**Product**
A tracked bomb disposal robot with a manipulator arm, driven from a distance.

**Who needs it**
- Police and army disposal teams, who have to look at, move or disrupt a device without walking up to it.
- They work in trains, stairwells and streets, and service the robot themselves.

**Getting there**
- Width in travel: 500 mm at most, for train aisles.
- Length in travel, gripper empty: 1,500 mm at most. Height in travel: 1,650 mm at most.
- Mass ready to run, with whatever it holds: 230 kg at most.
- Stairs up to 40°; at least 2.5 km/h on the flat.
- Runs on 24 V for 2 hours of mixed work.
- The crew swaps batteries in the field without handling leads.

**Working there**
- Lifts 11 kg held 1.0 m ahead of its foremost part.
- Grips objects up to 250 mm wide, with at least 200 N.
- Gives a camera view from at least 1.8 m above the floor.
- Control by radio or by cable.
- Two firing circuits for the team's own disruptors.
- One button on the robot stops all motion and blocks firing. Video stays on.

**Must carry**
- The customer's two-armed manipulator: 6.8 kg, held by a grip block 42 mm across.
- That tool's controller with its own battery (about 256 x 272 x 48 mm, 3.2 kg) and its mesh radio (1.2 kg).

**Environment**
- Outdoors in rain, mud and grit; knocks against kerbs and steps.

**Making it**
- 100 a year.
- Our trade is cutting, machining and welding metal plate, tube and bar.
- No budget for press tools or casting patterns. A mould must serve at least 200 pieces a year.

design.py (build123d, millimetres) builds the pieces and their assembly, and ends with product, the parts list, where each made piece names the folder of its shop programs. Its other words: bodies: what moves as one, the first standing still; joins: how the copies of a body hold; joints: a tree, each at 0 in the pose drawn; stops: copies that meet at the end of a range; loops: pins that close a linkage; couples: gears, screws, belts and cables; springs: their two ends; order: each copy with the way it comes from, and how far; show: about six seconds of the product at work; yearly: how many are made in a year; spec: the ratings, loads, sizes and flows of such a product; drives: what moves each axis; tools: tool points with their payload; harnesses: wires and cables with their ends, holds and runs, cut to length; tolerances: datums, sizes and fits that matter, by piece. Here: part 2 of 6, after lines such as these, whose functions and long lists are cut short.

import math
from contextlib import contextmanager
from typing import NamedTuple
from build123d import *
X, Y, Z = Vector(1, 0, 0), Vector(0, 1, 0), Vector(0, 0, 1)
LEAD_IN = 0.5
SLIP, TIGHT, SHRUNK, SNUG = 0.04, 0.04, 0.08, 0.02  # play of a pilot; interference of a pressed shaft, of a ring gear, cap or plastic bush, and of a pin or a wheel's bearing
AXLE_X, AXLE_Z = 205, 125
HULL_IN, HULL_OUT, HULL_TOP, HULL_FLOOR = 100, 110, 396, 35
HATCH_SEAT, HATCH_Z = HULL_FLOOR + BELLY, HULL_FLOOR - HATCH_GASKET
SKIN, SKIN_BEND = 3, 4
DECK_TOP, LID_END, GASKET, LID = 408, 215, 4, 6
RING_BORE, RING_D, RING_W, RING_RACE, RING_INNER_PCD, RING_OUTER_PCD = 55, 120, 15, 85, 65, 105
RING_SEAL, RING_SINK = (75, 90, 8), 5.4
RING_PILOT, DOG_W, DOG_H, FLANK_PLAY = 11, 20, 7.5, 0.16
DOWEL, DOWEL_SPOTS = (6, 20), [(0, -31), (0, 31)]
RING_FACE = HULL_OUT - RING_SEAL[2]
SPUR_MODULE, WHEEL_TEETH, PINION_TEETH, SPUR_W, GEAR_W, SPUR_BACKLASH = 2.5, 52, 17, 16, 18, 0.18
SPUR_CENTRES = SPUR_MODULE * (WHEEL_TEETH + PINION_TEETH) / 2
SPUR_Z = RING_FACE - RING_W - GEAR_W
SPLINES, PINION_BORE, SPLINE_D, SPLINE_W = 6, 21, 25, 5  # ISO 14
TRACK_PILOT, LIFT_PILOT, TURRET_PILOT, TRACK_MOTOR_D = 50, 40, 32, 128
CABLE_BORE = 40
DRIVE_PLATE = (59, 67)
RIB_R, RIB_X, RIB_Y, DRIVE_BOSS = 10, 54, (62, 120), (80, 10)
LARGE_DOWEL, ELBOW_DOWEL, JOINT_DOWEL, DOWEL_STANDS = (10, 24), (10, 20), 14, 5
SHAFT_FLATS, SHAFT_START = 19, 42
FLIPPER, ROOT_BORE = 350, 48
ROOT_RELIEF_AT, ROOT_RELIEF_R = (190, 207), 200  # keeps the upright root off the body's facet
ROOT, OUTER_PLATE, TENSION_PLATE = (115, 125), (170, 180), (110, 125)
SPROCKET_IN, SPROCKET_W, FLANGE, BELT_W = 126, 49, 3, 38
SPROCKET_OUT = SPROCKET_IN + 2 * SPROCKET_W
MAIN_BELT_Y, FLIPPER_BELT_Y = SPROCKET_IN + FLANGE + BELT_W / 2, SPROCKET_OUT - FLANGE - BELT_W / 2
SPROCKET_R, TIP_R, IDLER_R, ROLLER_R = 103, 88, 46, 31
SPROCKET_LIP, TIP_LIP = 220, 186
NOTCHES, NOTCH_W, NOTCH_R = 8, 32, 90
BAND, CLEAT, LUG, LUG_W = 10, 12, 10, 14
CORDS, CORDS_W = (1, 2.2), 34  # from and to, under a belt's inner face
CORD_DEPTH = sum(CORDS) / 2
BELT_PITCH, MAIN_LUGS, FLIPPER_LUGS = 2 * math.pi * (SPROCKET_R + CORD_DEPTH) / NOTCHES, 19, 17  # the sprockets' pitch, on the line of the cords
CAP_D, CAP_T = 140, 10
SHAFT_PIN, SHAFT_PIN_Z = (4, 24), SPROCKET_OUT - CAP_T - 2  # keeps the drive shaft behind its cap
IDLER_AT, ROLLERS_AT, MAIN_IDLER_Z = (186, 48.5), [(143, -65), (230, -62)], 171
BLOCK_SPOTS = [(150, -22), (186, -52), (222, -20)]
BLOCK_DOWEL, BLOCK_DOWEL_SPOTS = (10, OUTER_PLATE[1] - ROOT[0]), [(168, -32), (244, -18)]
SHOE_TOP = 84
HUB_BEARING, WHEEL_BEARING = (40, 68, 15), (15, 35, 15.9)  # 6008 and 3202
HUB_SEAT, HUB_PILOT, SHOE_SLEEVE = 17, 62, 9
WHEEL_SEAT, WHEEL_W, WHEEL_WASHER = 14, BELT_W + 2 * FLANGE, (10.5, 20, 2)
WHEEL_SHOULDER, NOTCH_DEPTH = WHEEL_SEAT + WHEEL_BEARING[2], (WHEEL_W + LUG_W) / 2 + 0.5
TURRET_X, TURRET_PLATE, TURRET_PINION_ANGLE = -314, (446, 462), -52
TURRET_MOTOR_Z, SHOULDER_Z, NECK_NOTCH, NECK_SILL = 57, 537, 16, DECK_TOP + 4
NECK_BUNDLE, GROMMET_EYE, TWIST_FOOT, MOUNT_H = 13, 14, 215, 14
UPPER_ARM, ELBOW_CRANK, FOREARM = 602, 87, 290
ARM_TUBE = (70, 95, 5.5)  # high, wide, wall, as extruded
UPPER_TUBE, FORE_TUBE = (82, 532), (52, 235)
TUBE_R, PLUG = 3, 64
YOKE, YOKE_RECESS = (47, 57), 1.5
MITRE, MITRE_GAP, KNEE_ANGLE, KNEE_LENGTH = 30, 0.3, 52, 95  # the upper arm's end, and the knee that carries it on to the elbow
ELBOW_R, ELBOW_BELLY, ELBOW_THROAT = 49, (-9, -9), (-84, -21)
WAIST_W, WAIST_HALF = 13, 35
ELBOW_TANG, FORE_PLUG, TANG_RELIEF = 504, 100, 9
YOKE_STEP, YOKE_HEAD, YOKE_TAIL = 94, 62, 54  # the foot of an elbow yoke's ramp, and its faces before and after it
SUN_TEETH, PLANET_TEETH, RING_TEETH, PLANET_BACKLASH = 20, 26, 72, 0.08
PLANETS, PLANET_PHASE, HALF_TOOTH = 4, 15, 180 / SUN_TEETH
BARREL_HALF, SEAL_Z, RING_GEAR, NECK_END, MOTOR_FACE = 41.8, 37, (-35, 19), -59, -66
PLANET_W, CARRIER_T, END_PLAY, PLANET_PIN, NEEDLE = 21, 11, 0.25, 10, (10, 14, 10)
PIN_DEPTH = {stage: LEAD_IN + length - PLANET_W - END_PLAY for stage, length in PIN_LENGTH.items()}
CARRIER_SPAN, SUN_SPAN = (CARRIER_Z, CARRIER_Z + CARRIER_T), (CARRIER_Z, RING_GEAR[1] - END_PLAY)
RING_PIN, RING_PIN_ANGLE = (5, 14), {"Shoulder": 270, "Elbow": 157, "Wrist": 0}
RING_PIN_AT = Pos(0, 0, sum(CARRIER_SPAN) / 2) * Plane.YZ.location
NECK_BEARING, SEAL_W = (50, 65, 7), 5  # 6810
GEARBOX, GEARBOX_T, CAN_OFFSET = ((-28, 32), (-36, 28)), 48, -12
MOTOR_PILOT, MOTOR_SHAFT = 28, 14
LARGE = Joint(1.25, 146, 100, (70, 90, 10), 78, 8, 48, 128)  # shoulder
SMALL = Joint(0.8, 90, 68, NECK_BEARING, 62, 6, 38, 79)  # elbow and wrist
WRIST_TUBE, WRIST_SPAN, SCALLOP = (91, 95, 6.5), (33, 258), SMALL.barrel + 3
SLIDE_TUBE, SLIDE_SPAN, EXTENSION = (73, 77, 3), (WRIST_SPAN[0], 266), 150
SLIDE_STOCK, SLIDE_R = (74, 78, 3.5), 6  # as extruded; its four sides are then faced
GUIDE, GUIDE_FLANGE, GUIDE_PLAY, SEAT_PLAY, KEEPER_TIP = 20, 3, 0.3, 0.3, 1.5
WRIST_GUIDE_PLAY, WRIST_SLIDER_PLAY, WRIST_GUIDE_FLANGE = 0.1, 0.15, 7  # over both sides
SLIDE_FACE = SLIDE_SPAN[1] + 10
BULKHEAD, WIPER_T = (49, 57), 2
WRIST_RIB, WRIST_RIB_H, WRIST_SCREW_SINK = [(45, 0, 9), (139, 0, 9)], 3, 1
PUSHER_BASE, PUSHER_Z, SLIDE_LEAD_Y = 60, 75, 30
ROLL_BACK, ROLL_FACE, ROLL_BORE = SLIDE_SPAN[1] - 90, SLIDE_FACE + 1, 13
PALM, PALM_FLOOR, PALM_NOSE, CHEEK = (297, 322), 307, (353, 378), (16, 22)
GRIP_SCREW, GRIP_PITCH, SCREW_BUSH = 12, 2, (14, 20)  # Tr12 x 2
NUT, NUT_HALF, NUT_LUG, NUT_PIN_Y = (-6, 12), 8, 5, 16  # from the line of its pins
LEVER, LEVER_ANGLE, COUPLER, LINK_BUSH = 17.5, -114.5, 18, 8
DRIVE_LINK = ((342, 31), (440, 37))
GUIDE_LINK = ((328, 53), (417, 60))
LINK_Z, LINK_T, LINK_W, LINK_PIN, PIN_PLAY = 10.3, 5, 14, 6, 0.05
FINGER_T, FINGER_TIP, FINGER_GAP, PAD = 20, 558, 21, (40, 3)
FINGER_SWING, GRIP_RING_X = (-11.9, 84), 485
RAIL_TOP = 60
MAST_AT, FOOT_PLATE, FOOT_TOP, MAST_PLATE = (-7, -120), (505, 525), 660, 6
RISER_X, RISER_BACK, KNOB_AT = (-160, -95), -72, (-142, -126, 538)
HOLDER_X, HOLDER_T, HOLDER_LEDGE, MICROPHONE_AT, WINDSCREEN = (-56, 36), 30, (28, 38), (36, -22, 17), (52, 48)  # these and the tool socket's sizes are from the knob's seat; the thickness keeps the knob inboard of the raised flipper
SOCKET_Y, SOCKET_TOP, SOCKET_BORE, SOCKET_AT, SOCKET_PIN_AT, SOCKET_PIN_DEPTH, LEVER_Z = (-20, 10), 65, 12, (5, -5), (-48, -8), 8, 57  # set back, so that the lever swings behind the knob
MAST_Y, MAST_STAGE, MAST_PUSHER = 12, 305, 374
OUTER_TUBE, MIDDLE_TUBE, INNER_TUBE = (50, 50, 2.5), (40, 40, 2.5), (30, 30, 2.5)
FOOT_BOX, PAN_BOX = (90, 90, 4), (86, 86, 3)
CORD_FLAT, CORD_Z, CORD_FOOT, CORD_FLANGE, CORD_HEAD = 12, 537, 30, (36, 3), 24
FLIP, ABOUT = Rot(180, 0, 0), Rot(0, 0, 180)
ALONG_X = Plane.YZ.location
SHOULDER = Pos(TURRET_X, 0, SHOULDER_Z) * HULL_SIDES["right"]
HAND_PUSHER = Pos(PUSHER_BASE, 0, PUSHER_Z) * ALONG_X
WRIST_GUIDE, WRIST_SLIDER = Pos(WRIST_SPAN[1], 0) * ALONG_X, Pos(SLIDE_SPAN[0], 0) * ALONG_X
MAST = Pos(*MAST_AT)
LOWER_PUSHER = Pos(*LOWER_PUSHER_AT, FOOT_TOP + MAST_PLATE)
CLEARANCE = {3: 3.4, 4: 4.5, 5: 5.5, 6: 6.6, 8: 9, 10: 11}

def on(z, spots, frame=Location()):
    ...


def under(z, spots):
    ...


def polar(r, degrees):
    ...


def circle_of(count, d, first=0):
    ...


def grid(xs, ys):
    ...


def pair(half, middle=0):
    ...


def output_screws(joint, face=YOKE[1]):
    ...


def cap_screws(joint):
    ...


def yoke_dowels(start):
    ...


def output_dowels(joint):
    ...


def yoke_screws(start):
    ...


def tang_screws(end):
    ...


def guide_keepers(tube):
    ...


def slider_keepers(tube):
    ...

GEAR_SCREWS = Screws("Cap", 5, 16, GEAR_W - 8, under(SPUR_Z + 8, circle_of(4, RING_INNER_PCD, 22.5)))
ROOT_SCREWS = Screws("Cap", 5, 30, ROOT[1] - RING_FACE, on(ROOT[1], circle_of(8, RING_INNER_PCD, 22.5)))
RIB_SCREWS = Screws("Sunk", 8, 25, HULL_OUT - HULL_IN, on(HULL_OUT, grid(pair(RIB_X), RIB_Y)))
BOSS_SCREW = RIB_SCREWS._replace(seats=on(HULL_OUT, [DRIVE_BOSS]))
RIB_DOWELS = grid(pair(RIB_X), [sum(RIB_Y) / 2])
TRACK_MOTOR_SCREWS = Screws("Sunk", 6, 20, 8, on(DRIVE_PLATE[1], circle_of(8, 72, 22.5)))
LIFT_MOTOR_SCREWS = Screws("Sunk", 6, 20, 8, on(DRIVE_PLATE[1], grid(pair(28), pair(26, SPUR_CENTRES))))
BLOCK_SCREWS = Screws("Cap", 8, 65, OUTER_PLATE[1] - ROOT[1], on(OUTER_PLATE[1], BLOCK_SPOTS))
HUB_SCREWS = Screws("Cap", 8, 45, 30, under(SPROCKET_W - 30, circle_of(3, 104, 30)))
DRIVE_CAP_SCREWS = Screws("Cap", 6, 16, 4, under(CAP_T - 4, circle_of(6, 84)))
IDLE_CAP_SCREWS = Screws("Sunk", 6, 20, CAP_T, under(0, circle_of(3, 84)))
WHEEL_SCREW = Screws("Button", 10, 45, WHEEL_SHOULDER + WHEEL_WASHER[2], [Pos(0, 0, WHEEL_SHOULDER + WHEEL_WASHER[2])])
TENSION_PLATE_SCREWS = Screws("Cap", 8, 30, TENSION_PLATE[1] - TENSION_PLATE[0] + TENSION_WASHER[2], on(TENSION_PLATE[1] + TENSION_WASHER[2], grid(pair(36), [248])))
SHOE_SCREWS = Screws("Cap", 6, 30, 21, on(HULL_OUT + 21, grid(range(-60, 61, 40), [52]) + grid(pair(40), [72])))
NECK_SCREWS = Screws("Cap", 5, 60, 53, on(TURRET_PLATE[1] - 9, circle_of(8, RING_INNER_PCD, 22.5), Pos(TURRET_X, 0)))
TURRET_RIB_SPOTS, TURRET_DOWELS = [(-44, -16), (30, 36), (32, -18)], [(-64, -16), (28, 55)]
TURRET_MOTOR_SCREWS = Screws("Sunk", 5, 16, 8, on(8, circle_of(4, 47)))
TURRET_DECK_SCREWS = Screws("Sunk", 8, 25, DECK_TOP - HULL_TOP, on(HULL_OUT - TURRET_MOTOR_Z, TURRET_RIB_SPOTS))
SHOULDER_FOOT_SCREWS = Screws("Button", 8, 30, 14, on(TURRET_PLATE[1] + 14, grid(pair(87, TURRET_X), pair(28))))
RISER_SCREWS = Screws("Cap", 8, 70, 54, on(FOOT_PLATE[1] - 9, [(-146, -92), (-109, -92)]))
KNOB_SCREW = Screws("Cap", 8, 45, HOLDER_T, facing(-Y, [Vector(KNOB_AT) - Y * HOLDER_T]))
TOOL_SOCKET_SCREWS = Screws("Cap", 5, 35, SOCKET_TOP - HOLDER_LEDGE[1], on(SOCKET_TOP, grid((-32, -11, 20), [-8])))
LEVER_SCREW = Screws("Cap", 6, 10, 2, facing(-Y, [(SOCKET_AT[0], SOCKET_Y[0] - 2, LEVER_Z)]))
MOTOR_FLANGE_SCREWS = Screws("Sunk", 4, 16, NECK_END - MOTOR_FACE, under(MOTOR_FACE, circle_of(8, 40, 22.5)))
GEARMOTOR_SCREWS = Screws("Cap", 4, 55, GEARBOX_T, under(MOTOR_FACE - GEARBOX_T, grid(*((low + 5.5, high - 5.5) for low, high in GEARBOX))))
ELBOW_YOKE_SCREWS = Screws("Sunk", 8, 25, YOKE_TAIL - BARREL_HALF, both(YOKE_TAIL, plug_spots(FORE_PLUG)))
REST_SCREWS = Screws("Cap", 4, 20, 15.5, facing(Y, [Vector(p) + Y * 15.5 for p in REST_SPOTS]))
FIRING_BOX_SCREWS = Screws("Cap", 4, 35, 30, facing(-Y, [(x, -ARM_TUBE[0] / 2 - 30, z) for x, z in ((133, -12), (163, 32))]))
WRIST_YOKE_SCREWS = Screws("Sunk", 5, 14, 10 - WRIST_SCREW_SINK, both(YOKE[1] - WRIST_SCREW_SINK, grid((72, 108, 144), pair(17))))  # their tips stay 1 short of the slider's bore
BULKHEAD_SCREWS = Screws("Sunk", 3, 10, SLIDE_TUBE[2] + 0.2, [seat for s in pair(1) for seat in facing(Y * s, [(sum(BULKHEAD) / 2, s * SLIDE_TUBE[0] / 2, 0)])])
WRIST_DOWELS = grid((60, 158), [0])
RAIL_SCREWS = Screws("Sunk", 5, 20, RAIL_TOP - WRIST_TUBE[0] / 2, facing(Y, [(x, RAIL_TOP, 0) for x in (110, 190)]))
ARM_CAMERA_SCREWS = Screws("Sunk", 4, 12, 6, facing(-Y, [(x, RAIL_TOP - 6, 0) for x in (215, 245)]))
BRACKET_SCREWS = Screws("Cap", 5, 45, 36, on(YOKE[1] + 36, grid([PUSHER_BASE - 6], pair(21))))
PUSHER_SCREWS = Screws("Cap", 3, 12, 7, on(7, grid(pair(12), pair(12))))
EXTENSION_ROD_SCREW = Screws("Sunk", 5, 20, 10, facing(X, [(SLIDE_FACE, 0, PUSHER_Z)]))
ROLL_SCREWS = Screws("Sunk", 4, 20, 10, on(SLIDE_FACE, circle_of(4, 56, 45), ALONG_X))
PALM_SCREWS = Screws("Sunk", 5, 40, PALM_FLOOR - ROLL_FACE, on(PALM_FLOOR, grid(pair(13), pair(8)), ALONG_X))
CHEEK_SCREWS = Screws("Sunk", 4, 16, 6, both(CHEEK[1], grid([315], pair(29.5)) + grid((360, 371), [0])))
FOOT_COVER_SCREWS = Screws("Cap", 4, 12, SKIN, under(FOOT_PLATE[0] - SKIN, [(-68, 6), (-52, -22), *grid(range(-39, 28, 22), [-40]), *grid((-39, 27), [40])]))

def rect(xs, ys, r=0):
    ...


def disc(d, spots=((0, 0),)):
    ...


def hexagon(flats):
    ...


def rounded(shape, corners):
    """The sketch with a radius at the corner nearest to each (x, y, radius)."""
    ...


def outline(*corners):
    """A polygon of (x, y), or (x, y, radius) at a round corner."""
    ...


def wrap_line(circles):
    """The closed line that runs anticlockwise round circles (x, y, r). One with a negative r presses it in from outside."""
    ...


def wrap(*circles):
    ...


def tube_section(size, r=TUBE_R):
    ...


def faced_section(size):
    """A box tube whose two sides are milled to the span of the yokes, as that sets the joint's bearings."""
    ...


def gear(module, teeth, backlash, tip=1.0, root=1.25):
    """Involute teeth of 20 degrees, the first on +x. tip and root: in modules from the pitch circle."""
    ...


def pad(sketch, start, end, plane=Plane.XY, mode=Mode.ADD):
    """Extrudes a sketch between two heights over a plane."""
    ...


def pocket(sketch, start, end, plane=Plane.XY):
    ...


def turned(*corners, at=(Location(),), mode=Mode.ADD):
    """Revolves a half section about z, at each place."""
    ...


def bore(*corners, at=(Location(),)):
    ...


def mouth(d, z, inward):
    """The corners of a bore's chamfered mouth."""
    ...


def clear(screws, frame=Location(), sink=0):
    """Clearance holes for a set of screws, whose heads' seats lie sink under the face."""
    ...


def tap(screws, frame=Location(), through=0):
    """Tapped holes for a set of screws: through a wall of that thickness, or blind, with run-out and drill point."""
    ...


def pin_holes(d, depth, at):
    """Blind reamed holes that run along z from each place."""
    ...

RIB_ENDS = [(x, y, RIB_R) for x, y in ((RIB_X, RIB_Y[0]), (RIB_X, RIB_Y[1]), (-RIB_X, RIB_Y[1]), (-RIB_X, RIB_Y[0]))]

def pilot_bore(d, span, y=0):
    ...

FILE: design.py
def ribbed_plate(shape):
    """It stands on two ribs that are screwed and dowelled to a hull side, and holds the lift motor's axle tube beside that side's pinion."""
    pad(shape, *DRIVE_PLATE)
    pad(wrap(*RIB_ENDS[:2]) + wrap(*RIB_ENDS[2:]), DRIVE_PLATE[1], HULL_IN)
    pilot_bore(LIFT_PILOT, DRIVE_PLATE, SPUR_CENTRES)
    pocket(disc(LARGE_DOWEL[0] + SLIP, RIB_DOWELS), DRIVE_PLATE[0], HULL_IN)
    tap(RIB_SCREWS)


def make_drive_plate():
    with BuildPart() as part:
        ribbed_plate(wrap((0, 0, 46), (*DRIVE_BOSS, RIB_R), *RIB_ENDS[1:]))
        pad(disc(2 * RIB_R, [DRIVE_BOSS]), DRIVE_PLATE[1], HULL_IN)
        pilot_bore(TRACK_PILOT, DRIVE_PLATE)
        tap(BOSS_SCREW)
        clear(TRACK_MOTOR_SCREWS)
        clear(LIFT_MOTOR_SCREWS)
    return part.part


def make_steady_plate():
    with BuildPart() as part:
        ribbed_plate(wrap(*RIB_ENDS))
    return part.part


def make_gear_wheel():  # inside the roller ring, its slot drives the dogs of a spindle or the turret's neck
    top = GEAR_W + RING_PILOT
    with BuildPart() as part:
        pad(gear(SPUR_MODULE, WHEEL_TEETH, SPUR_BACKLASH), 0, SPUR_W)
        turned((0, SPUR_W), (RING_SEAL[0], SPUR_W), (RING_SEAL[0], GEAR_W), (RING_BORE - SLIP, GEAR_W), (RING_BORE - SLIP, top, LEAD_IN), (0, top))
        bore((CABLE_BORE + 4, 0), (CABLE_BORE, 2), *mouth(CABLE_BORE, top, -1)[::-1])
        pocket(rect(pair(RING_BORE), pair(DOG_W / 2)), top - DOG_H, top)
        clear(GEAR_SCREWS, Pos(0, 0, -SPUR_Z), sink=8)
    return part.part


def spline(play=0, flank_play=0, core=PINION_BORE):
    """The section of a pinion's bore, or with play that of its shaft, which it centres on the core."""
    keys = [Rot(0, 0, 360 * k / SPLINES) * rect((0, SPLINE_D), pair((SPLINE_W - flank_play) / 2)) for k in range(SPLINES)]
    return (disc(core - play) + keys) & disc(SPLINE_D - 10 * play)


def make_pinion():
    with BuildPart() as part:
        pad(gear(SPUR_MODULE, PINION_TEETH, SPUR_BACKLASH), 0, SPUR_W)
        bore(*mouth(PINION_BORE, 0, 1), *mouth(PINION_BORE, SPUR_W, -1)[::-1])
        pocket(spline(), 0, SPUR_W)
    return part.part


def dogs(end):
    for side in pair(1):
        pocket(rect(pair(RING_BORE), (side * (DOG_W - FLANK_PLAY) / 2, side * RING_BORE)), end, end + DOG_H)


def make_spindle():
    seat, clip, pilot, end = HUB_BEARING[0], SPROCKET_OUT - HUB_SEAT, ROOT_BORE - SLIP, RING_FACE - RING_PILOT
    with BuildPart() as part:
        turned((24, end), (RING_BORE - SLIP, end, LEAD_IN), (RING_BORE - SLIP, RING_FACE), (RING_SEAL[0], RING_FACE, 1), (RING_SEAL[0], ROOT[0], LEAD_IN),
               (pilot, ROOT[0]), (pilot, SPROCKET_IN + HUB_SEAT, LEAD_IN), (seat, SPROCKET_IN + HUB_SEAT),
               (seat, clip), (37.5, clip), (37.5, clip + 1.85), (seat, clip + 1.85),  # DIN 471 groove
               (seat, clip + 6, 1), (28, clip + 6), (28, clip + 1), (24, clip + 1))
        dogs(end)
        pocket(disc(DOWEL[0] - SNUG, DOWEL_SPOTS), RING_FACE, ROOT[0])
        clear(ROOT_SCREWS)
    return part.part


def make_flipper_root():
    half = (ROOT[1] - ROOT[0]) / 2
    with BuildPart() as part:
        pad(wrap((0, 0, 48), (*BLOCK_SPOTS[1], 15), (*BLOCK_DOWEL_SPOTS[1], 13), (*ROOT_RELIEF_AT, -ROOT_RELIEF_R)), -half, half)
        bore(*mouth(ROOT_BORE, -half, 1), *mouth(ROOT_BORE, half, -1)[::-1])
        pocket(disc(DOWEL[0] + SLIP, DOWEL_SPOTS) + disc(BLOCK_DOWEL[0] - SNUG, BLOCK_DOWEL_SPOTS), -half, half)
        clear(ROOT_SCREWS, Pos(0, 0, half - ROOT[1]))
        tap(BLOCK_SCREWS, Pos(0, 0, half - ROOT[1]), through=2 * half)
    return part.part


def block_holes():
    return disc(CLEARANCE[BLOCK_SCREWS.d], BLOCK_SPOTS) + disc(BLOCK_DOWEL[0] + SLIP, BLOCK_DOWEL_SPOTS)


def make_flipper_block():  # carries the plate out past the main belt; two dowels through root, block and plate take the torque
    half = (OUTER_PLATE[0] - ROOT[1]) / 2
    with BuildPart() as part:
        pad(wrap(*[(*p, 13) for p in (*BLOCK_SPOTS[:2], BLOCK_DOWEL_SPOTS[1])]) - block_holes(), -half, half)
    return part.part


def make_flipper_plate():
    half, (x, y) = (OUTER_PLATE[1] - OUTER_PLATE[0]) / 2, IDLER_AT
    with BuildPart() as part:
        pad(wrap((100, 0, 30), (*ROLLERS_AT[0], 18), (*ROLLERS_AT[1], 18), (FLIPPER, 0, 36), (x, y + 4, 20)), -half, half)
        pocket(disc(WHEEL_SCREW.d, [(FLIPPER, 0), *ROLLERS_AT]) + block_holes(), -half, half)
        pocket(wrap((x, y - 6, 5.25), (x, y + 8, 5.25)), -half, half)  # the tension slot
        pocket(disc(SPROCKET_LIP + 2), -half, half)  # it passes the outer sprocket on its way on to the dowels
    return part.part


def make_sprocket():
    """Its face lies on z = 0. Two go back to back, each with three tapped holes for the other's screws."""
    rim, shoulder = FLANGE + BELT_W, HUB_SEAT + HUB_BEARING[2]
    with BuildPart() as part:
        turned((CAP_D, 0, LEAD_IN), (SPROCKET_LIP, 0, LEAD_IN), (SPROCKET_LIP, FLANGE - 0.5), (2 * SPROCKET_R, FLANGE - 0.5), (2 * SPROCKET_R, rim, 1), (124, rim), (124, SPROCKET_W, LEAD_IN),
               (HUB_PILOT, SPROCKET_W, LEAD_IN), (HUB_PILOT, shoulder), (HUB_BEARING[1] - SNUG, shoulder), (HUB_BEARING[1] - SNUG, CAP_T, LEAD_IN), (CAP_D, CAP_T))
        pocket(disc(2 * NOTCH_R - 12) - disc(124), CAP_T + 7, rim)
        notch = rect((NOTCH_R, SPROCKET_R + 20), pair(NOTCH_W / 2), 5.5)
        pocket(Sketch() + [Rot(0, 0, 360 * k / NOTCHES) * notch for k in range(NOTCHES)], 0, NOTCH_DEPTH)  # their floors guide the lugs one way, as the lip does the belt the other
        clear(HUB_SCREWS, sink=9)
        tap(HUB_SCREWS, Pos(0, 0, 2 * SPROCKET_W) * FLIP)
        tap(DRIVE_CAP_SCREWS)
    return part.part


def make_hub_sleeve():  # centres the two sprockets of a hub on each other
    half, outside = SPROCKET_W - HUB_SEAT - HUB_BEARING[2] - 0.1, HUB_PILOT - SLIP
    with BuildPart() as part:
        turned((HUB_PILOT - 8, -half), (outside, -half, LEAD_IN), (outside, half, LEAD_IN), (HUB_PILOT - 8, half))
    return part.part


def make_drive_cap():
    with BuildPart() as part:
        turned((0, 0), (CAP_D - 0.1, 0, 2), (CAP_D - 0.1, CAP_T, LEAD_IN), (0, CAP_T))
        pocket(hexagon(SHAFT_FLATS - TIGHT), 0, CAP_T)
        clear(DRIVE_CAP_SCREWS, sink=6)
    return part.part


def make_idle_cap():
    with BuildPart() as part:
        turned((0, 0), (CAP_D - 0.1, 0, LEAD_IN), (CAP_D - 0.1, CAP_T, LEAD_IN), (0, CAP_T))
        clear(IDLE_CAP_SCREWS)
    return part.part


def make_drive_shaft():
    with BuildPart() as part:
        pad(hexagon(SHAFT_FLATS), SHAFT_START, SPROCKET_OUT)
        pocket(disc(SHAFT_PIN[0], [(0, SHAFT_PIN_Z)]), *pair(SHAFT_FLATS), Plane.XZ)
    return part.part


def make_wheel_stud():  # a little short, so that the washer clamps the bearing
    seat, end = WHEEL_BEARING[0], WHEEL_SHOULDER - 0.05
    with BuildPart() as part:
        turned((10.5, 0), (30, 0, LEAD_IN), (30, WHEEL_SEAT - 4, LEAD_IN), (20, WHEEL_SEAT - 4), (20, WHEEL_SEAT), (seat, WHEEL_SEAT), (seat, end, LEAD_IN), (10.5, end))
    return part.part


def wheel_bore(inside=FLANGE):
    """The corners of a wheel's bearing seat, from its shoulder over a DIN 472 groove to the inner face."""
    seat = WHEEL_BEARING[1] - SNUG
    return (30, WHEEL_SHOULDER), (seat, WHEEL_SHOULDER), (seat, WHEEL_SEAT), (37, WHEEL_SEAT), (37, WHEEL_SEAT - 1.6), (seat, WHEEL_SEAT - 1.6), (seat, inside, LEAD_IN)


def lug_groove(r):
    near, far = pair(LUG_W / 2 + 1, WHEEL_W / 2)
    return (2 * r, near), (2 * (r - LUG - 1), near), (2 * (r - LUG - 1), far), (2 * r, far)


def make_tip_wheel():
    lip = WHEEL_W - FLANGE + 0.5
    with BuildPart() as part:
        turned((148, FLANGE, LEAD_IN), (2 * TIP_R, FLANGE, 1), *lug_groove(TIP_R), (2 * TIP_R, lip), (TIP_LIP, lip), (TIP_LIP, WHEEL_W, LEAD_IN),
               (70, WHEEL_W, LEAD_IN), (70, WHEEL_W - 4), (30, WHEEL_W - 4, LEAD_IN), *wheel_bore(9), (148, 9))
        pocket(disc(22, circle_of(8, 122)), 0, WHEEL_W)
    return part.part


def make_tip_cap():
    with BuildPart() as part:
        turned((22, WHEEL_W - 11), (30 + SHRUNK, WHEEL_W - 11, LEAD_IN), (30 + SHRUNK, WHEEL_W - 4), (62, WHEEL_W - 4), (62, WHEEL_W, 1), (22, WHEEL_W, 1))
    return part.part


def make_roller():
    with BuildPart() as part:
        turned((2 * ROLLER_R, FLANGE, 1), *lug_groove(ROLLER_R), (2 * ROLLER_R, WHEEL_W - 2, 1), (30, WHEEL_W - 2, 1), *wheel_bore())
    return part.part


def make_flipper_idler():
    lip = WHEEL_W - FLANGE + 0.5
    with BuildPart() as part:
        turned((2 * IDLER_R, FLANGE, 1), (2 * IDLER_R, lip), (2 * IDLER_R + 8, lip), (2 * IDLER_R + 8, WHEEL_W, LEAD_IN), (30, WHEEL_W, 3), *wheel_bore())
    return part.part


def make_main_idler():
    face = SPROCKET_OUT - TENSION_PLATE[1] - 2
    with BuildPart() as part:
        turned((2 * IDLER_R, FLANGE, 1), (2 * IDLER_R, face - 4), (2 * IDLER_R + 8, face - 4), (2 * IDLER_R + 8, face, LEAD_IN), (30, face, 3), *wheel_bore())
    return part.part


def make_tension_plate():
    with BuildPart() as part:
        half = [(22, MAIN_IDLER_Z - 22, 12), (22, 230, 8), (80, 230, 4), (80, 266, 4)]
        pad(outline(*half, *[(-x, y, r) for x, y, r in half[::-1]]) - disc(WHEEL_SCREW.d, [(0, MAIN_IDLER_Z)]), *TENSION_PLATE)
        for x, y, _ in (seat.position for seat in TENSION_PLATE_SCREWS.seats):
            pocket(wrap((x, y - 3, 4.5), (x, y + 24, 4.5)), *TENSION_PLATE)
    return part.part


def make_track_shoe():
    sole = AXLE_Z - SPROCKET_R + 0.3
    with BuildPart() as part:
        pad(outline((-70, sole, 20), (70, sole, 20), (86, sole + 12, 4), (76, SHOE_TOP, 6), (-76, SHOE_TOP, 6), (-86, sole + 12, 4)), HULL_OUT, MAIN_BELT_Y + BELT_W / 2)
        groove = [(side * x, MAIN_BELT_Y - side * (LUG_W / 2 + play)) for side in (1, -1) for x, play in ((-100, 4), (-60, 0.5), (60, 0.5), (100, 4))]  # guides the lugs, and flares to take them in
        pocket(outline(*groove), -sole - LUG - 1, 0, Plane.XZ)
        pocket(rect(pair(100), (0, HATCH_SEAT + 1)), HULL_OUT, HULL_OUT + SKIN + 1)  # room for the battery hatch
        bore((15, 40), (15, -1), (SHOE_SLEEVE, -1), (SHOE_SLEEVE, -SHOE_SCREWS.grip), at=SHOE_SCREWS.seats)
    return part.part


def belt_layer(circles, depth):
    """All that lies inside a belt, up to that depth under its inner face."""
    return wrap(*[(x, y, r + depth) for x, y, r in circles])


def belt_cords(circles):
    with BuildPart() as part:
        pad(belt_layer(circles, CORDS[1]) - belt_layer(circles, CORDS[0]), *pair(CORDS_W / 2))
    return part.part


def belt(circles, count, lug_angle):
    """A cleated belt as it lies on its wheels, with a lug at that angle on the first of them, which is a sprocket. The lugs are spaced along the cords."""
    edges = wrap_line([(x, y, r + CORD_DEPTH) for x, y, r in circles])
    length = sum(edge.length for edge in edges)
    arrive = edges[0] @ 0 - Vector(circles[0][:2])
    first = (math.radians(lug_angle) - math.atan2(arrive.Y, arrive.X)) % (2 * math.pi) * arrive.length

    def station(pitches):
        run = (first + pitches * length / count) % length
        for edge in edges:
            if run <= edge.length:
                return Plane(edge @ (run / edge.length), x_dir=edge % (run / edge.length), z_dir=Z).location * Pos(0, CORD_DEPTH)
            run -= edge.length

    cleat = outline((-14, -4), (-10, -BAND - CLEAT), (10, -BAND - CLEAT), (14, -4))
    lug = outline((-15, -3), (15, -3), (11, LUG), (-11, LUG))
    noses = (Sketch() + [station(k + 0.5) * rect(pair(1), pair(2)) for k in range(count)]) & belt_layer(circles, CORDS[0])  # of the mould, on which the cords lie
    cords = belt_cords(circles)
    with BuildPart() as part:
        pad(belt_layer(circles, BAND) + [station(k / 2) * cleat for k in range(2 * count)] - wrap(*circles) - noses, *pair(BELT_W / 2))
        pad(Sketch() + [station(k) * lug for k in range(count)], *pair(LUG_W / 2))
        add(cords, mode=Mode.SUBTRACT)
    return part.part


IDLER_WRAP = -IDLER_R - CLEAT - BAND
LUG_PHASE = 180 / NOTCHES
MAIN_WHEELS = [(AXLE_X, AXLE_Z, SPROCKET_R), (0, MAIN_IDLER_Z, IDLER_WRAP), (-AXLE_X, AXLE_Z, SPROCKET_R)]
FLIPPER_WHEELS = [(0, 0, SPROCKET_R), (FLIPPER, 0, TIP_R), (*IDLER_AT, IDLER_WRAP)]


def belt_as_cured(count):
    """A belt and its cords as they leave the round mould, before they are bent round the wheels."""
    core = [(0, 0, count * BELT_PITCH / (2 * math.pi) - CORD_DEPTH)]
    return belt(core, count, 0), belt_cords(core)


def make_main_belt():
    return belt(MAIN_WHEELS, MAIN_LUGS, 5)


def make_main_belt_cords():
    return belt_cords(MAIN_WHEELS)


def make_flipper_belt():
    return belt(FLIPPER_WHEELS, FLIPPER_LUGS, 180 - LUG_PHASE)


def make_flipper_belt_cords():
    return belt_cords(FLIPPER_WHEELS)


# ---------------------------------------------------------------- turret


def make_turret_neck():
    """Hollow, with a notch at the back where the harness leaves."""
    foot, top = DECK_TOP - RING_SEAL[2], TURRET_PLATE[0]
    with BuildPart() as part:
        turned((CABLE_BORE, foot - RING_PILOT, LEAD_IN), (RING_BORE - SLIP, foot - RING_PILOT, LEAD_IN), (RING_BORE - SLIP, foot), (RING_SEAL[0], foot, 1), (RING_SEAL[0], top, LEAD_IN), (CABLE_BORE, top))
        pocket(rect((0, 50), pair(NECK_NOTCH / 2)), NECK_SILL, top)
        dogs(foot - RING_PILOT)
        pin_holes(DOWEL[0] - SNUG, DOWEL[1] / 2, under(top, DOWEL_SPOTS))
        clear(NECK_SCREWS, Pos(-TURRET_X, 0))
    return part.part


def make_neck_grommet():  # slit, and squeezed into the notch round the harness
    high = TURRET_PLATE[0] - NECK_SILL
    with BuildPart() as part:
        pad(rect(pair(NECK_NOTCH / 2 + 0.6), (-0.6, high + 0.6), 1) - disc(NECK_BUNDLE, [(0, GROMMET_EYE)]) - rect(pair(0.5), (-2, GROMMET_EYE)), 0, 8)
    return part.part


def make_turret_plate():
    front, back = pair(98, TURRET_X)
    with BuildPart() as part:
        pad(outline((front, 45, 8), (front, -45, 8), (TURRET_X + 10, -45, 30), (RISER_X[0] - 20, -128, 20), (RISER_X[1], -128, 4), (RISER_X[1], -66, 8), (back, -10, 20), (back, 45, 8)), *TURRET_PLATE)
        pocket(Pos(TURRET_X, 0) * (disc(CABLE_BORE) + disc(DOWEL[0] + SLIP, DOWEL_SPOTS)), *TURRET_PLATE)
        clear(NECK_SCREWS, sink=9)
        for screws in (SHOULDER_FOOT_SCREWS, RISER_SCREWS):
            tap(screws, through=TURRET_PLATE[1] - TURRET_PLATE[0])
    return part.part


def make_turret_motor_plate():  # its ribs are screwed and dowelled under the deck
    top = HULL_OUT - TURRET_MOTOR_Z - TURRET_DECK_SCREWS.grip
    (front, back, boss), (front_dowel, back_dowel) = ([(*p, RIB_R) for p in spots] for spots in (TURRET_RIB_SPOTS, TURRET_DOWELS))
    with BuildPart() as part:
        pad(wrap(front_dowel, (0, 0, 31), boss, back, back_dowel, (-16, 20, 14)), 0, 8)
        pad(wrap(front, front_dowel) + wrap(back, back_dowel) + disc(2 * RIB_R, [boss[:2]]), 8, top)
        pilot_bore(TURRET_PILOT, (0, 8))
        pocket(disc(LARGE_DOWEL[0] + SLIP, TURRET_DOWELS), 0, top)
        clear(TURRET_MOTOR_SCREWS)
        tap(TURRET_DECK_SCREWS)
    return part.part


# ---------------------------------------------------------------- pitch joints: motor on -z, output on +z


def ring_pin_hole(joint, angle=0):  # a mandrel keeps barrel's and ring's holes in line while the ring is shrunk in
    bore((RING_PIN[0] - SNUG, 0), (RING_PIN[0] - SNUG, joint.barrel), at=[Rot(0, 0, angle) * RING_PIN_AT])

def barrel_bores(joint, title):
    """The seats of ring gear, bearing and seal, the cap's tapped holes and the hole of the ring gear's pin, which is solid and seals it."""
    seat = joint.bearing[1]  # J7: a tighter seat would close the thin bearing's play
    bore(*mouth(joint.ring, -BARREL_HALF, 1), (joint.ring, RING_GEAR[1]), (seat, RING_GEAR[1]), (seat, SEAL_Z), (joint.seal, SEAL_Z), *mouth(joint.seal, BARREL_HALF, -1)[::-1])
    tap(cap_screws(joint))
    ring_pin_hole(joint, RING_PIN_ANGLE[title])


def make_shoulder_barrel():
    r, ear = SHOULDER_Z - TURRET_PLATE[1], 14
    with BuildPart() as part:
        shape = disc(LARGE.barrel) + rect(pair(62), (-r, -30)) + rect(pair(98), (-r, ear - r))
        pad(rounded(shape, [(x, y, 9) for x, y in grid(pair(62), (ear - r, -39))]), *pair(BARREL_HALF))
        barrel_bores(LARGE, "Shoulder")
        clear(SHOULDER_FOOT_SCREWS, SHOULDER.inverse())
    return part.part


TANG_HALF = ARM_TUBE[0] / 2 - ARM_TUBE[2] - 0.2


MITRE_AT = Pos(UPPER_TUBE[1], 0) * Rot(0, 0, MITRE)


def make_elbow_barrel():
    """A round belly on a knee, with a curved waist between them. The knee is mitred to the upper arm, and its tang is screwed into it."""
    arm = Pos(-UPPER_ARM, -ELBOW_CRANK)
    seam, slant = arm * MITRE_AT * Pos(MITRE_GAP, 0), 1 / math.cos(math.radians(MITRE))
    heel, crook = (tuple((seam * Pos(0, y)).position)[:2] for y in pair(slant * ARM_TUBE[0] / 2))
    rise = polar(KNEE_LENGTH, KNEE_ANGLE)
    nape = (heel[0] + rise[0], heel[1] + rise[1])
    belly = wrap((0, 0, ELBOW_R), (*ELBOW_BELLY, ELBOW_R))
    knee = outline(heel, nape, (nape[0], ELBOW_THROAT[1]), (*ELBOW_THROAT, 10), crook)
    side = rounded(belly + knee, [(nape[0], ELBOW_BELLY[1] - ELBOW_R, 20), (ELBOW_BELLY[0] - ELBOW_R, ELBOW_THROAT[1], 9)])
    tang = arm * rect((ELBOW_TANG - PLUG, UPPER_ARM), pair(TANG_HALF), 3) & seam * rect((-UPPER_ARM, 0), pair(UPPER_ARM))
    reliefs = [seam * wrap((-TANG_RELIEF, s * slant * (TANG_HALF - 1), TANG_RELIEF), (-TANG_RELIEF, s * PLUG, TANG_RELIEF)) for s in pair(1)]  # for the cutter, inside the tube
    waist = disc(2 * (ELBOW_R + WAIST_W), [ELBOW_BELLY])
    with BuildPart() as part:
        pad(side, *pair(WAIST_HALF))
        pad(belly, *pair(BARREL_HALF))
        pad(rounded(side - waist, [(*nape, 3), (ELBOW_BELLY[0] - ELBOW_R, ELBOW_THROAT[1], 3)]), *pair(YOKE[0]))
        pad(tang - reliefs, *pair(BARREL_HALF))
        barrel_bores(SMALL, "Elbow")
        tap(tang_screws(ELBOW_TANG), arm)
    return part.part


def make_wrist_barrel():
    end = FORE_TUBE[1] - FOREARM
    with BuildPart() as part:
        shape = disc(SMALL.barrel) + rect((end - PLUG, 0), pair(TANG_HALF), 3)
        pad(rounded(shape, [(-34, y, 9) for y in pair(TANG_HALF)]), *pair(BARREL_HALF))
        barrel_bores(SMALL, "Wrist")
        tap(tang_screws(end))
    return part.part


def ring_teeth(joint):
    return gear(joint.module, RING_TEETH, -0.12, tip=1.25, root=0.8)


def sun_teeth(joint):
    return gear(joint.module, SUN_TEETH, PLANET_BACKLASH)


def sun_spline(joint):
    return gear(joint.module, SUN_TEETH, 0, tip=1.1, root=0.9)


def ring_gear(joint):
    with BuildPart() as part:
        turned((0, RING_GEAR[0]), (joint.ring + SHRUNK, RING_GEAR[0], LEAD_IN), (joint.ring + SHRUNK, RING_GEAR[1], LEAD_IN), (0, RING_GEAR[1]))
        pocket(ring_teeth(joint), *RING_GEAR)
        ring_pin_hole(joint)
    return part.part


def sun(joint):  # its teeth run on into the first carrier as a spline
    with BuildPart() as part:
        pad(sun_teeth(joint), *SUN_SPAN)
    return part.part


def planet(joint):
    with BuildPart() as part:
        pad(gear(joint.module, PLANET_TEETH, PLANET_BACKLASH), 0, PLANET_W)
        bore(*mouth(NEEDLE[1], 0, 1), *mouth(NEEDLE[1], PLANET_W, -1)[::-1])
    return part.part


def first_carrier(joint):
    low, high = CARRIER_SPAN
    with BuildPart() as part:
        turned((0, low), (joint.carrier, low, LEAD_IN), (joint.carrier, high, LEAD_IN), (0, high))
        pocket(sun_spline(joint), low, high)
        pin_holes(PLANET_PIN - SNUG, PIN_DEPTH["Input"], on(low, circle_of(PLANETS, 2 * joint.orbit, HALF_TOOTH)))
    return part.part


def output_carrier(joint):
    shaft, shoulder, face, end, deep = joint.bearing[0], SEAL_Z - joint.bearing[2], RING_GEAR[1], YOKE[0] + YOKE_RECESS, JOINT_DOWEL - DOWEL_STANDS
    with BuildPart() as part:
        turned((0, face), (joint.carrier, face, LEAD_IN), (joint.carrier, shoulder), (shaft, shoulder), (shaft, end, LEAD_IN), (0, end))
        pin_holes(PLANET_PIN - SNUG, PIN_DEPTH["Output"], on(face, circle_of(PLANETS, 2 * joint.orbit, PLANET_PHASE)))
        pin_holes(joint.screw - SNUG, deep, under(end, output_dowels(joint)))
        tap(output_screws(joint))
    return part.part


def motor_cap(joint):
    neck, hole, face, shoulder = NECK_BEARING[0], round(joint.module * (SUN_TEETH + 2)) + 2, 1 - YOKE[0], NECK_BEARING[2] - YOKE[1]
    with BuildPart() as part:
        turned((hole, NECK_END, LEAD_IN), (neck, NECK_END, LEAD_IN), (neck, shoulder), (neck + 4, shoulder), (neck + 4, face), (joint.barrel - 0.6, face, LEAD_IN),
               (joint.barrel - 0.6, -BARREL_HALF), (joint.ring - SLIP, -BARREL_HALF), (joint.ring - SLIP, RING_GEAR[0], LEAD_IN), (hole, RING_GEAR[0]))
        clear(cap_screws(joint))
        tap(MOTOR_FLANGE_SCREWS)
    return part.part


def make_motor_flange():  # centred on the cap's neck, where it clamps the bearing; it takes the gearbox's corner screws
    with BuildPart() as part:
        pad(rect(*GEARBOX, 5), MOTOR_FACE, -YOKE[1] - 1)
        pad(disc(NECK_BEARING[0] + 4), MOTOR_FACE, -YOKE[1])
        bore(*mouth(MOTOR_PILOT + SLIP, MOTOR_FACE, 1), (MOTOR_PILOT + SLIP, NECK_END), (NECK_BEARING[0] + SLIP, NECK_END), (NECK_BEARING[0] + SLIP, -YOKE[1]))
        clear(MOTOR_FLANGE_SCREWS)
        tap(GEARMOTOR_SCREWS, through=-YOKE[1] - MOTOR_FACE)
    return part.part


def make_large_ring_gear():
    return ring_gear(LARGE)


def make_small_ring_gear():
    return ring_gear(SMALL)


def make_large_sun():
    return sun(LARGE)


def make_small_sun():
    return sun(SMALL)


def make_large_planet():
    return planet(LARGE)


def make_small_planet():
    return planet(SMALL)


def make_large_first_carrier():
    return first_carrier(LARGE)


def make_small_first_carrier():
    return first_carrier(SMALL)


def make_large_output_carrier():
    return output_carrier(LARGE)


def make_small_output_carrier():
    return output_carrier(SMALL)


def make_large_motor_cap():
    return motor_cap(LARGE)


def make_small_motor_cap():
    return motor_cap(SMALL)


# ---------------------------------------------------------------- arm links


def yoke(shape, screws, joint=None, dowels=None, sink=0, face=YOKE[1]):
    """A link's side plate: screwed and dowelled to the joint's output and to the link, or, without a joint, riding on the bearing at the motor's side. Each holds the link one way along its axis."""
    if joint:
        floor = YOKE[0] + YOKE_RECESS
        pad(shape, YOKE[0], face)
        pocket(dowels, YOKE[0], YOKE[1] + WRIST_RIB_H)
        bore(*mouth(joint.bearing[0] + SLIP, YOKE[0], 1), (joint.bearing[0] + SLIP, floor))
        pin_holes(joint.screw + SLIP, DOWEL_STANDS + 0.2, on(floor, output_dowels(joint)))
        clear(output_screws(joint, face))
    else:
        seat, floor = NECK_BEARING[1], NECK_BEARING[2] - YOKE[1]
        pad(shape, -YOKE[1], -YOKE[0])
        bore(*mouth(seat, -YOKE[1], 1), (seat, floor), (seat - 4, floor), (seat - 4, -YOKE[0]))
    clear(screws, sink=sink)


def yoke_outline(r, tube_start):
    end, half = tube_start + PLUG - 5, ARM_TUBE[0] / 2 - 5
    return wrap((0, 0, r), (end, -half, 5), (end, half, 5))


def yoke_step(side):
    """Takes an elbow yoke down to its thinner tail, by a ramp of 45 degrees."""
    rise = YOKE_HEAD - YOKE_TAIL
    pocket(outline((YOKE_STEP, side * YOKE_TAIL), (FOREARM, side * YOKE_TAIL), (FOREARM, side * YOKE_HEAD), (YOKE_STEP - rise, side * YOKE_HEAD)), *pair(ELBOW_R), Plane.XZ)


def wrist_yoke_outline():
    return wrap((0, 0, 40), (140, 0, 30))


def make_shoulder_drive_yoke():
    with BuildPart() as part:
        yoke(yoke_outline(50, UPPER_TUBE[0]), yoke_screws(UPPER_TUBE[0]), LARGE, disc(LARGE_DOWEL[0] - SNUG, yoke_dowels(UPPER_TUBE[0])))
    return part.part


def make_shoulder_idle_yoke():
    with BuildPart() as part:
        yoke(yoke_outline(50, UPPER_TUBE[0]), yoke_screws(UPPER_TUBE[0]))
    return part.part


def make_elbow_drive_yoke():
    with BuildPart() as part:
        yoke(yoke_outline(36, FORE_PLUG), ELBOW_YOKE_SCREWS, SMALL, disc(LARGE_DOWEL[0] - SNUG, yoke_dowels(FORE_PLUG)), face=YOKE_HEAD)
        yoke_step(1)
    return part.part


def make_elbow_idle_yoke():
    with BuildPart() as part:
        yoke(yoke_outline(40, FORE_PLUG), ELBOW_YOKE_SCREWS)
        yoke_step(-1)
    return part.part


def make_wrist_drive_yoke():
    with BuildPart() as part:
        pad(wrap(*WRIST_RIB), YOKE[1], YOKE[1] + WRIST_RIB_H)
        yoke(wrist_yoke_outline(), WRIST_YOKE_SCREWS, SMALL, disc(LARGE.screw - SNUG, WRIST_DOWELS), WRIST_SCREW_SINK)
    return part.part


def make_wrist_idle_yoke():
    with BuildPart() as part:
        yoke(wrist_yoke_outline(), WRIST_YOKE_SCREWS, sink=WRIST_SCREW_SINK)
        tap(BRACKET_SCREWS, FLIP, through=YOKE[1] - YOKE[0])
    return part.part


def make_tube_plug():  # takes the yokes' screws and dowels inside an arm tube
    with BuildPart() as part:
        pad(rect((0, PLUG), pair(TANG_HALF), 3) - disc(24, [(PLUG / 2, 0)]), *pair(BARREL_HALF))
        tap(yoke_screws(0))
        pin_holes(LARGE_DOWEL[0] + SLIP, 10, under(BARREL_HALF, yoke_dowels(0)))
    return part.part


def make_upper_arm_tube():
    with BuildPart() as part:
        pad(faced_section(ARM_TUBE), UPPER_TUBE[0], UPPER_ARM, Plane.YZ)
        split(bisect_by=Plane(MITRE_AT * ALONG_X), keep=Keep.BOTTOM)
        pocket(disc(LARGE_DOWEL[0] + SLIP, yoke_dowels(UPPER_TUBE[0])), -YOKE[0], 0)
        clear(yoke_screws(UPPER_TUBE[0]))
        clear(tang_screws(ELBOW_TANG))
        tap(REST_SCREWS, through=ARM_TUBE[2])
    return part.part


def make_arm_rest():
    with BuildPart() as part:
        turned((4.5, 0), (20, 0, LEAD_IN), (20, 44, 1), (8.5, 44), (8.5, REST_SCREWS.grip), (4.5, REST_SCREWS.grip))
    return part.part


def make_forearm_tube():
    with BuildPart() as part:
        pad(faced_section(ARM_TUBE), *FORE_TUBE, Plane.YZ)
        pocket(disc(LARGE_DOWEL[0] + SLIP, yoke_dowels(FORE_PLUG)), 0, YOKE[0])
        clear(ELBOW_YOKE_SCREWS)
        clear(tang_screws(FORE_TUBE[1]))
        tap(FIRING_BOX_SCREWS, through=ARM_TUBE[2])
    return part.part


# ---------------------------------------------------------------- wrist slide and gripper


def keeper_holes(screws, frame=Location(), play=0):
    """Tapped through a tube's wall, or with play through a bush."""
    bore((screws.d + play, 6), (screws.d + play, -6), at=[frame * seat for seat in screws.seats])


def scallop(frame=Location()):
    """The slide reaches back round the wrist's barrel, so that its bushes stay far apart when it is out."""
    pocket(disc(SCALLOP), *pair(YOKE[1]), Plane(frame))


def make_wrist_tube():
    with BuildPart() as part:
        pad(faced_section(WRIST_TUBE), *WRIST_SPAN, Plane.YZ)
        scallop()
        pocket(disc(LARGE.screw + SLIP, WRIST_DOWELS), -YOKE[0], 0)
        tap(WRIST_YOKE_SCREWS, through=WRIST_TUBE[2])
        tap(RAIL_SCREWS, through=WRIST_TUBE[2])
        keeper_holes(guide_keepers(WRIST_TUBE), WRIST_GUIDE)
    return part.part


def guide(outer, inner, play=GUIDE_PLAY, flange=GUIDE_FLANGE, corner=TUBE_R + 0.1):
    """A flanged bush in the mouth of a box tube, in which the next tube slides. It is milled to suit each batch of tube. In the mast it floats on its keepers; in the wrist it is bedded in epoxy."""
    with BuildPart() as part:
        pad(rect(*(pair((side - SEAT_PLAY) / 2 - outer[2]) for side in outer[:2]), 2), -GUIDE, 0)
        pad(rect(*(pair(side / 2) for side in outer[:2]), TUBE_R), 0, flange)
        pocket(rect(*(pair((side + play) / 2) for side in inner[:2]), corner), -GUIDE, flange)
        keeper_holes(guide_keepers(outer), play=0.2)
    return part.part


def slider(outer, inner, play=GUIDE_PLAY):  # held in the same way on the inner tube's end
    with BuildPart() as part:
        pad(rect(*(pair((side - play) / 2 - outer[2]) for side in outer[:2]), 2), 0, GUIDE)
        pocket(rect(*(pair((side + SEAT_PLAY) / 2) for side in inner[:2]), TUBE_R + 0.1), 0, GUIDE)
        keeper_holes(slider_keepers(inner), play=0.2)
        if inner is SLIDE_TUBE:
            scallop(WRIST_SLIDER.inverse())
    return part.part


def make_wrist_guide():
    return guide(WRIST_TUBE, SLIDE_TUBE, WRIST_GUIDE_PLAY, WRIST_GUIDE_FLANGE, TUBE_R + 0.3)


def make_wrist_slider():
    return slider(WRIST_TUBE, SLIDE_TUBE, WRIST_SLIDER_PLAY)


def make_slide_tube():
    with BuildPart() as part:
        pad(tube_section(SLIDE_STOCK, SLIDE_R) & rect(*(pair(side / 2) for side in SLIDE_TUBE[:2])), *SLIDE_SPAN, Plane.YZ)
        scallop()
        keeper_holes(slider_keepers(SLIDE_TUBE), WRIST_SLIDER)
        clear(BULKHEAD_SCREWS)
    return part.part


def make_slide_bulkhead():  # bedded in sealant, it shuts the room of the roll and grip drives
    with BuildPart() as part:
        pad(rect(*(pair(side / 2 - BULKHEAD_SCREWS.grip) for side in SLIDE_TUBE[:2]), TUBE_R), *BULKHEAD, Plane.YZ)
        tap(BULKHEAD_SCREWS)
    return part.part


def make_wrist_wiper():  # on the wrist tube's end, its lip rides on the barrel
    lip = math.sqrt((SMALL.barrel / 2 - 0.2) ** 2 - (WRIST_SPAN[0] - WIPER_T) ** 2)
    with BuildPart() as part:
        pad(rect((lip, WRIST_TUBE[0] / 2), pair(BARREL_HALF), 1), -WIPER_T, 0)
    return part.part


def make_slide_plate():
    a, b, ear = WRIST_TUBE[0] / 2, WRIST_TUBE[1] / 2, PUSHER_Z + 12
    with BuildPart() as part:
        pad(outline((-a, -b, 3), (a, -b, 3), (a, b, 3), (14, b, 8), (14, ear, 10), (-14, ear, 10), (-14, b, 8), (-a, b, 3)) - disc(43), SLIDE_SPAN[1], SLIDE_FACE, Plane.YZ)
        pocket(rect(pair(4.5 + SEAT_PLAY / 2, SLIDE_LEAD_Y), (14, b + 10), 4), SLIDE_SPAN[1], SLIDE_SPAN[1] + 6, Plane.YZ)  # the way out for the leads of roll and grip
        clear(ROLL_SCREWS)
        clear(EXTENSION_ROD_SCREW)
    return part.part


def make_actuator_bracket():
    with BuildPart() as part:
        pad(rect(pair(28), pair(PUSHER_Z - YOKE[1], PUSHER_Z)), PUSHER_BASE - 12, PUSHER_BASE, Plane.YZ)
        clear(BRACKET_SCREWS)
        tap(PUSHER_SCREWS, HAND_PUSHER, through=12)
    return part.part


def make_camera_rail():
    """It carries the arm camera, and ends in an eye for lines and leads."""
    foot, low = WRIST_TUBE[0] / 2, RAIL_TOP - 6
    with BuildPart() as part:
        bar = outline((76, foot), (120, foot), (120, low, 4), (180, low, 4), (180, foot), (200, foot), (200, low, 4), (260, low), (260, RAIL_TOP), (76, RAIL_TOP))
        pad(rounded(bar + disc(38, [(76, foot + 19)]), [(95, RAIL_TOP, 4)]) - disc(24, [(76, foot + 19)]), *pair(10))
        clear(RAIL_SCREWS)
        clear(ARM_CAMERA_SCREWS)
    return part.part


def make_roll_collar():
    with BuildPart() as part:
        turned((SCREW_BUSH[0], ROLL_FACE), (72, ROLL_FACE, 1), (72, 286), (66, 286), (66, 289), (72, 289), (72, PALM[0], 2), (SCREW_BUSH[0], PALM[0], LEAD_IN))
        clear(PALM_SCREWS, ALONG_X.inverse())
    return part.part


def make_palm():
    """A fork, in which the nut has its rear end of travel."""
    inside = NUT_PIN_Y + 7
    with BuildPart() as part:
        half = [(PALM[0], 22, 2), (PALM_FLOOR, 36, 2), (PALM[1], 36, 2), (PALM[1], inside, 2), (PALM_FLOOR, inside, 4.5)]
        pad(outline(*half, *[(x, -y, r) for x, y, r in half[::-1]]), *pair(CHEEK[0]))
        pocket(disc(ROLL_BORE), *PALM, Plane.YZ)
        tap(CHEEK_SCREWS, through=CHEEK[0])
        clear(PALM_SCREWS)
    return part.part


def make_palm_nose():  # spaces the cheeks, and stops the nut when the fingers are open
    with BuildPart() as part:
        pad(rect(PALM_NOSE, pair(NUT_HALF), 2), *pair(CHEEK[0]))
        tap(CHEEK_SCREWS, through=CHEEK[0])
    return part.part


def make_cheek():
    """Both cheeks are this piece, one of them turned over."""
    (ax, ay), (bx, by) = DRIVE_LINK[0], GUIDE_LINK[0]
    with BuildPart() as part:
        half = [(PALM_FLOOR, 38, 4), (bx - 8, by + 9, 8), (bx + 10, by + 9, 8), (PALM_NOSE[1] + 2, 22, 8)]
        pad(outline(*half, *[(x, -y, r) for x, y, r in half[::-1]]), *CHEEK)
        pocket(disc(LINK_PIN - SNUG, grid([ax], pair(ay)) + grid([bx], pair(by))), *CHEEK)
        clear(CHEEK_SCREWS)
    return part.part


def link_angle(ends):
    (ax, ay), (bx, by) = ends
    return math.degrees(math.atan2(by - ay, bx - ax))


def coupler_ends(swing=0):
    """A coupler's pins in the nut and in the drive links, when these have swung that far open."""
    x, y, _ = Vector(DRIVE_LINK[0]) + Vector(polar(LEVER, link_angle(DRIVE_LINK) + LEVER_ANGLE + swing))
    return (x - math.sqrt(COUPLER**2 - (y - NUT_PIN_Y) ** 2), NUT_PIN_Y), (x, y)


def make_grip_nut():  # slides between the cheeks
    edge = NUT_PIN_Y - NUT[0]
    half = [(NUT[0], edge, 5), (5, edge, 5), (NUT[1], NUT_HALF + 1, 2)]
    with BuildPart() as part:
        pad(outline(*half, *[(x, -y, r) for x, y, r in half[::-1]]) - disc(DOWEL[0] - SNUG, grid([0], pair(NUT_PIN_Y))), *pair(NUT_LUG))
        pad(rect(NUT, pair(NUT_HALF)), *pair(CHEEK[0] - 0.2))
        pocket(disc(GRIP_SCREW), *NUT, Plane.YZ)
    return part.part


def make_coupler():
    with BuildPart() as part:
        pad(wrap((0, 0, 5.5), (COUPLER, 0, 5.5)) - disc(LINK_PIN + PIN_PLAY, [(0, 0), (COUPLER, 0)]), *pair(LINK_T / 2, (NUT_LUG + LINK_Z) / 2))
    return part.part


def link_bar(ends):
    length = math.dist(*ends)
    return wrap((0, 0, LINK_W / 2), (length, 0, LINK_W / 2)) - disc(LINK_PIN - SNUG, [(length, 0)])


def make_drive_link():
    """A bell crank, whose short arm lies between the cheeks."""
    pin = polar(LEVER, LEVER_ANGLE)
    with BuildPart() as part:
        pad(link_bar(DRIVE_LINK) + wrap((0, 0, 8.5), (*pin, 6)) - disc(LINK_BUSH) - disc(LINK_PIN - SNUG, [pin]), *pair(LINK_T / 2))
    return part.part


def make_guide_link():
    with BuildPart() as part:
        pad(link_bar(GUIDE_LINK) - disc(LINK_PIN + PIN_PLAY), *pair(LINK_T / 2))
    return part.part


def make_finger():
    """With a vee for round things behind its flat tip."""
    face = FINGER_GAP + PAD[1]
    with BuildPart() as part:
        pad(outline((405, 59, 7), (433, 26, 7), (462, face, 6), (GRIP_RING_X - 8, 35, 8), (GRIP_RING_X + 8, 35, 8), (FINGER_TIP - PAD[0] - 4, face, 6), (FINGER_TIP, face), (FINGER_TIP, face + 7, 3),
                    (520, face + 11, 12), (GRIP_RING_X + 8, 48, 12), (448, 46, 12), (418, 72, 7)), *pair(FINGER_T / 2))
        pocket(disc(LINK_PIN + PIN_PLAY, [DRIVE_LINK[1], GUIDE_LINK[1]]), *pair(FINGER_T / 2))
    return part.part


def make_finger_pad():  # slots leave its ribs
    with BuildPart() as part:
        pad(rect((-PAD[0], 0), pair(FINGER_T / 2), 2) - [rect(pair(1.5, -x), pair(FINGER_T / 2 - 3), 1) for x in range(8, PAD[0], 8)], 0, PAD[1])
    return part.part


# ---------------------------------------------------------------- mast


def make_riser():
    x, y, z = KNOB_AT
    with BuildPart() as part:
        pad(rect(RISER_X, (y, RISER_BACK), 3), TURRET_PLATE[1], FOOT_PLATE[0])
        pad(rect(pair(18, x), (y, y + 14), 3), FOOT_PLATE[0], z + 14)
        clear(RISER_SCREWS)
        tap(KNOB_SCREW, through=14)
    return part.part


def make_microphone_holder():
    (front, back), (low, top), (_, y, z) = HOLDER_X, HOLDER_LEDGE, MICROPHONE_AT
    with BuildPart() as part:
        side = outline((-18, -12, 6), (back, -12, 6), (back, top, 1), (front, top, 1), (front, low, 3), (-18, low, 5.5))
        pad(side - disc(CLEARANCE[KNOB_SCREW.d]), 0, HOLDER_T, Plane.XZ)
        pocket(disc(10.1, [(y, z)]), -18, back, Plane.YZ)
        tap(TOOL_SOCKET_SCREWS._replace(seats=TOOL_SOCKET_SCREWS.seats[:1]), through=top - low)
        tap(TOOL_SOCKET_SCREWS._replace(seats=TOOL_SOCKET_SCREWS.seats[1:]))
    return part.part


def make_tool_socket():
    """It takes the spigot of a lamp or an aiming light, which the pin clocks and the lever locks."""
    with BuildPart() as part:
        pad(rect(HOLDER_X, SOCKET_Y, 3) - disc(SOCKET_BORE, [SOCKET_AT]), HOLDER_LEDGE[1], SOCKET_TOP)
        pin_holes(DOWEL[0] - SNUG, SOCKET_PIN_DEPTH, under(SOCKET_TOP, [SOCKET_PIN_AT]))
        clear(TOOL_SOCKET_SCREWS)
        tap(LEVER_SCREW, through=SOCKET_AT[1] - SOCKET_Y[0])
    return part.part


def foot_outline():
    front, half = RISER_X[0] - MAST_AT[0], FOOT_BOX[0] / 2 + 3
    return outline((front, half, 4), (front, 9, 4), (-80, 9, 10), (-half, -half, 6), (half, -half, 4), (half, half, 4))


def make_foot_plate():
    half, floor = CORD_FLANGE[0] / 2 + 0.1, FOOT_PLATE[0] + CORD_FLANGE[1]
    with BuildPart() as part:
        pad(foot_outline(), *FOOT_PLATE)
        pocket(rect(pair(half), pair(half, MAST_Y), 5.5), FOOT_PLATE[0], floor)  # keys the flange of the cord's foot
        bore(*mouth(CORD_FOOT + 0.2, floor, 1), (CORD_FOOT + 0.2, FOOT_PLATE[1]), at=[Pos(0, MAST_Y)])
        clear(RISER_SCREWS, MAST.inverse(), sink=9)
        tap(FOOT_COVER_SCREWS)
    return part.part


def make_foot_cover():  # clamps the cord's foot from below
    with BuildPart() as part:
        pad(foot_outline() & rect(pair(76), pair(FOOT_BOX[1])), FOOT_PLATE[0] - SKIN, FOOT_PLATE[0])
        clear(FOOT_COVER_SCREWS)
    return part.part


def upright_tube(size, span, y=MAST_Y):
    pad(Pos(0, y) * tube_section(size), *span)


def cord_hole():
    pocket(disc(16, [(0, CORD_Z)]), -FOOT_BOX[1], -MAST_Y, Plane.XZ)


def make_foot_box():
    with BuildPart() as part:
        upright_tube(FOOT_BOX, (FOOT_PLATE[1], FOOT_TOP), 0)
        cord_hole()
    return part.part


def make_foot_lid():
    with BuildPart() as part:
        half = OUTER_TUBE[0] / 2 + 0.15
        pad(rect(pair(49), pair(49), 4) - rect(pair(half), pair(half, MAST_Y), TUBE_R), FOOT_TOP, FOOT_TOP + MAST_PLATE)
        tap(PUSHER_SCREWS, LOWER_PUSHER, through=MAST_PLATE)
    return part.part
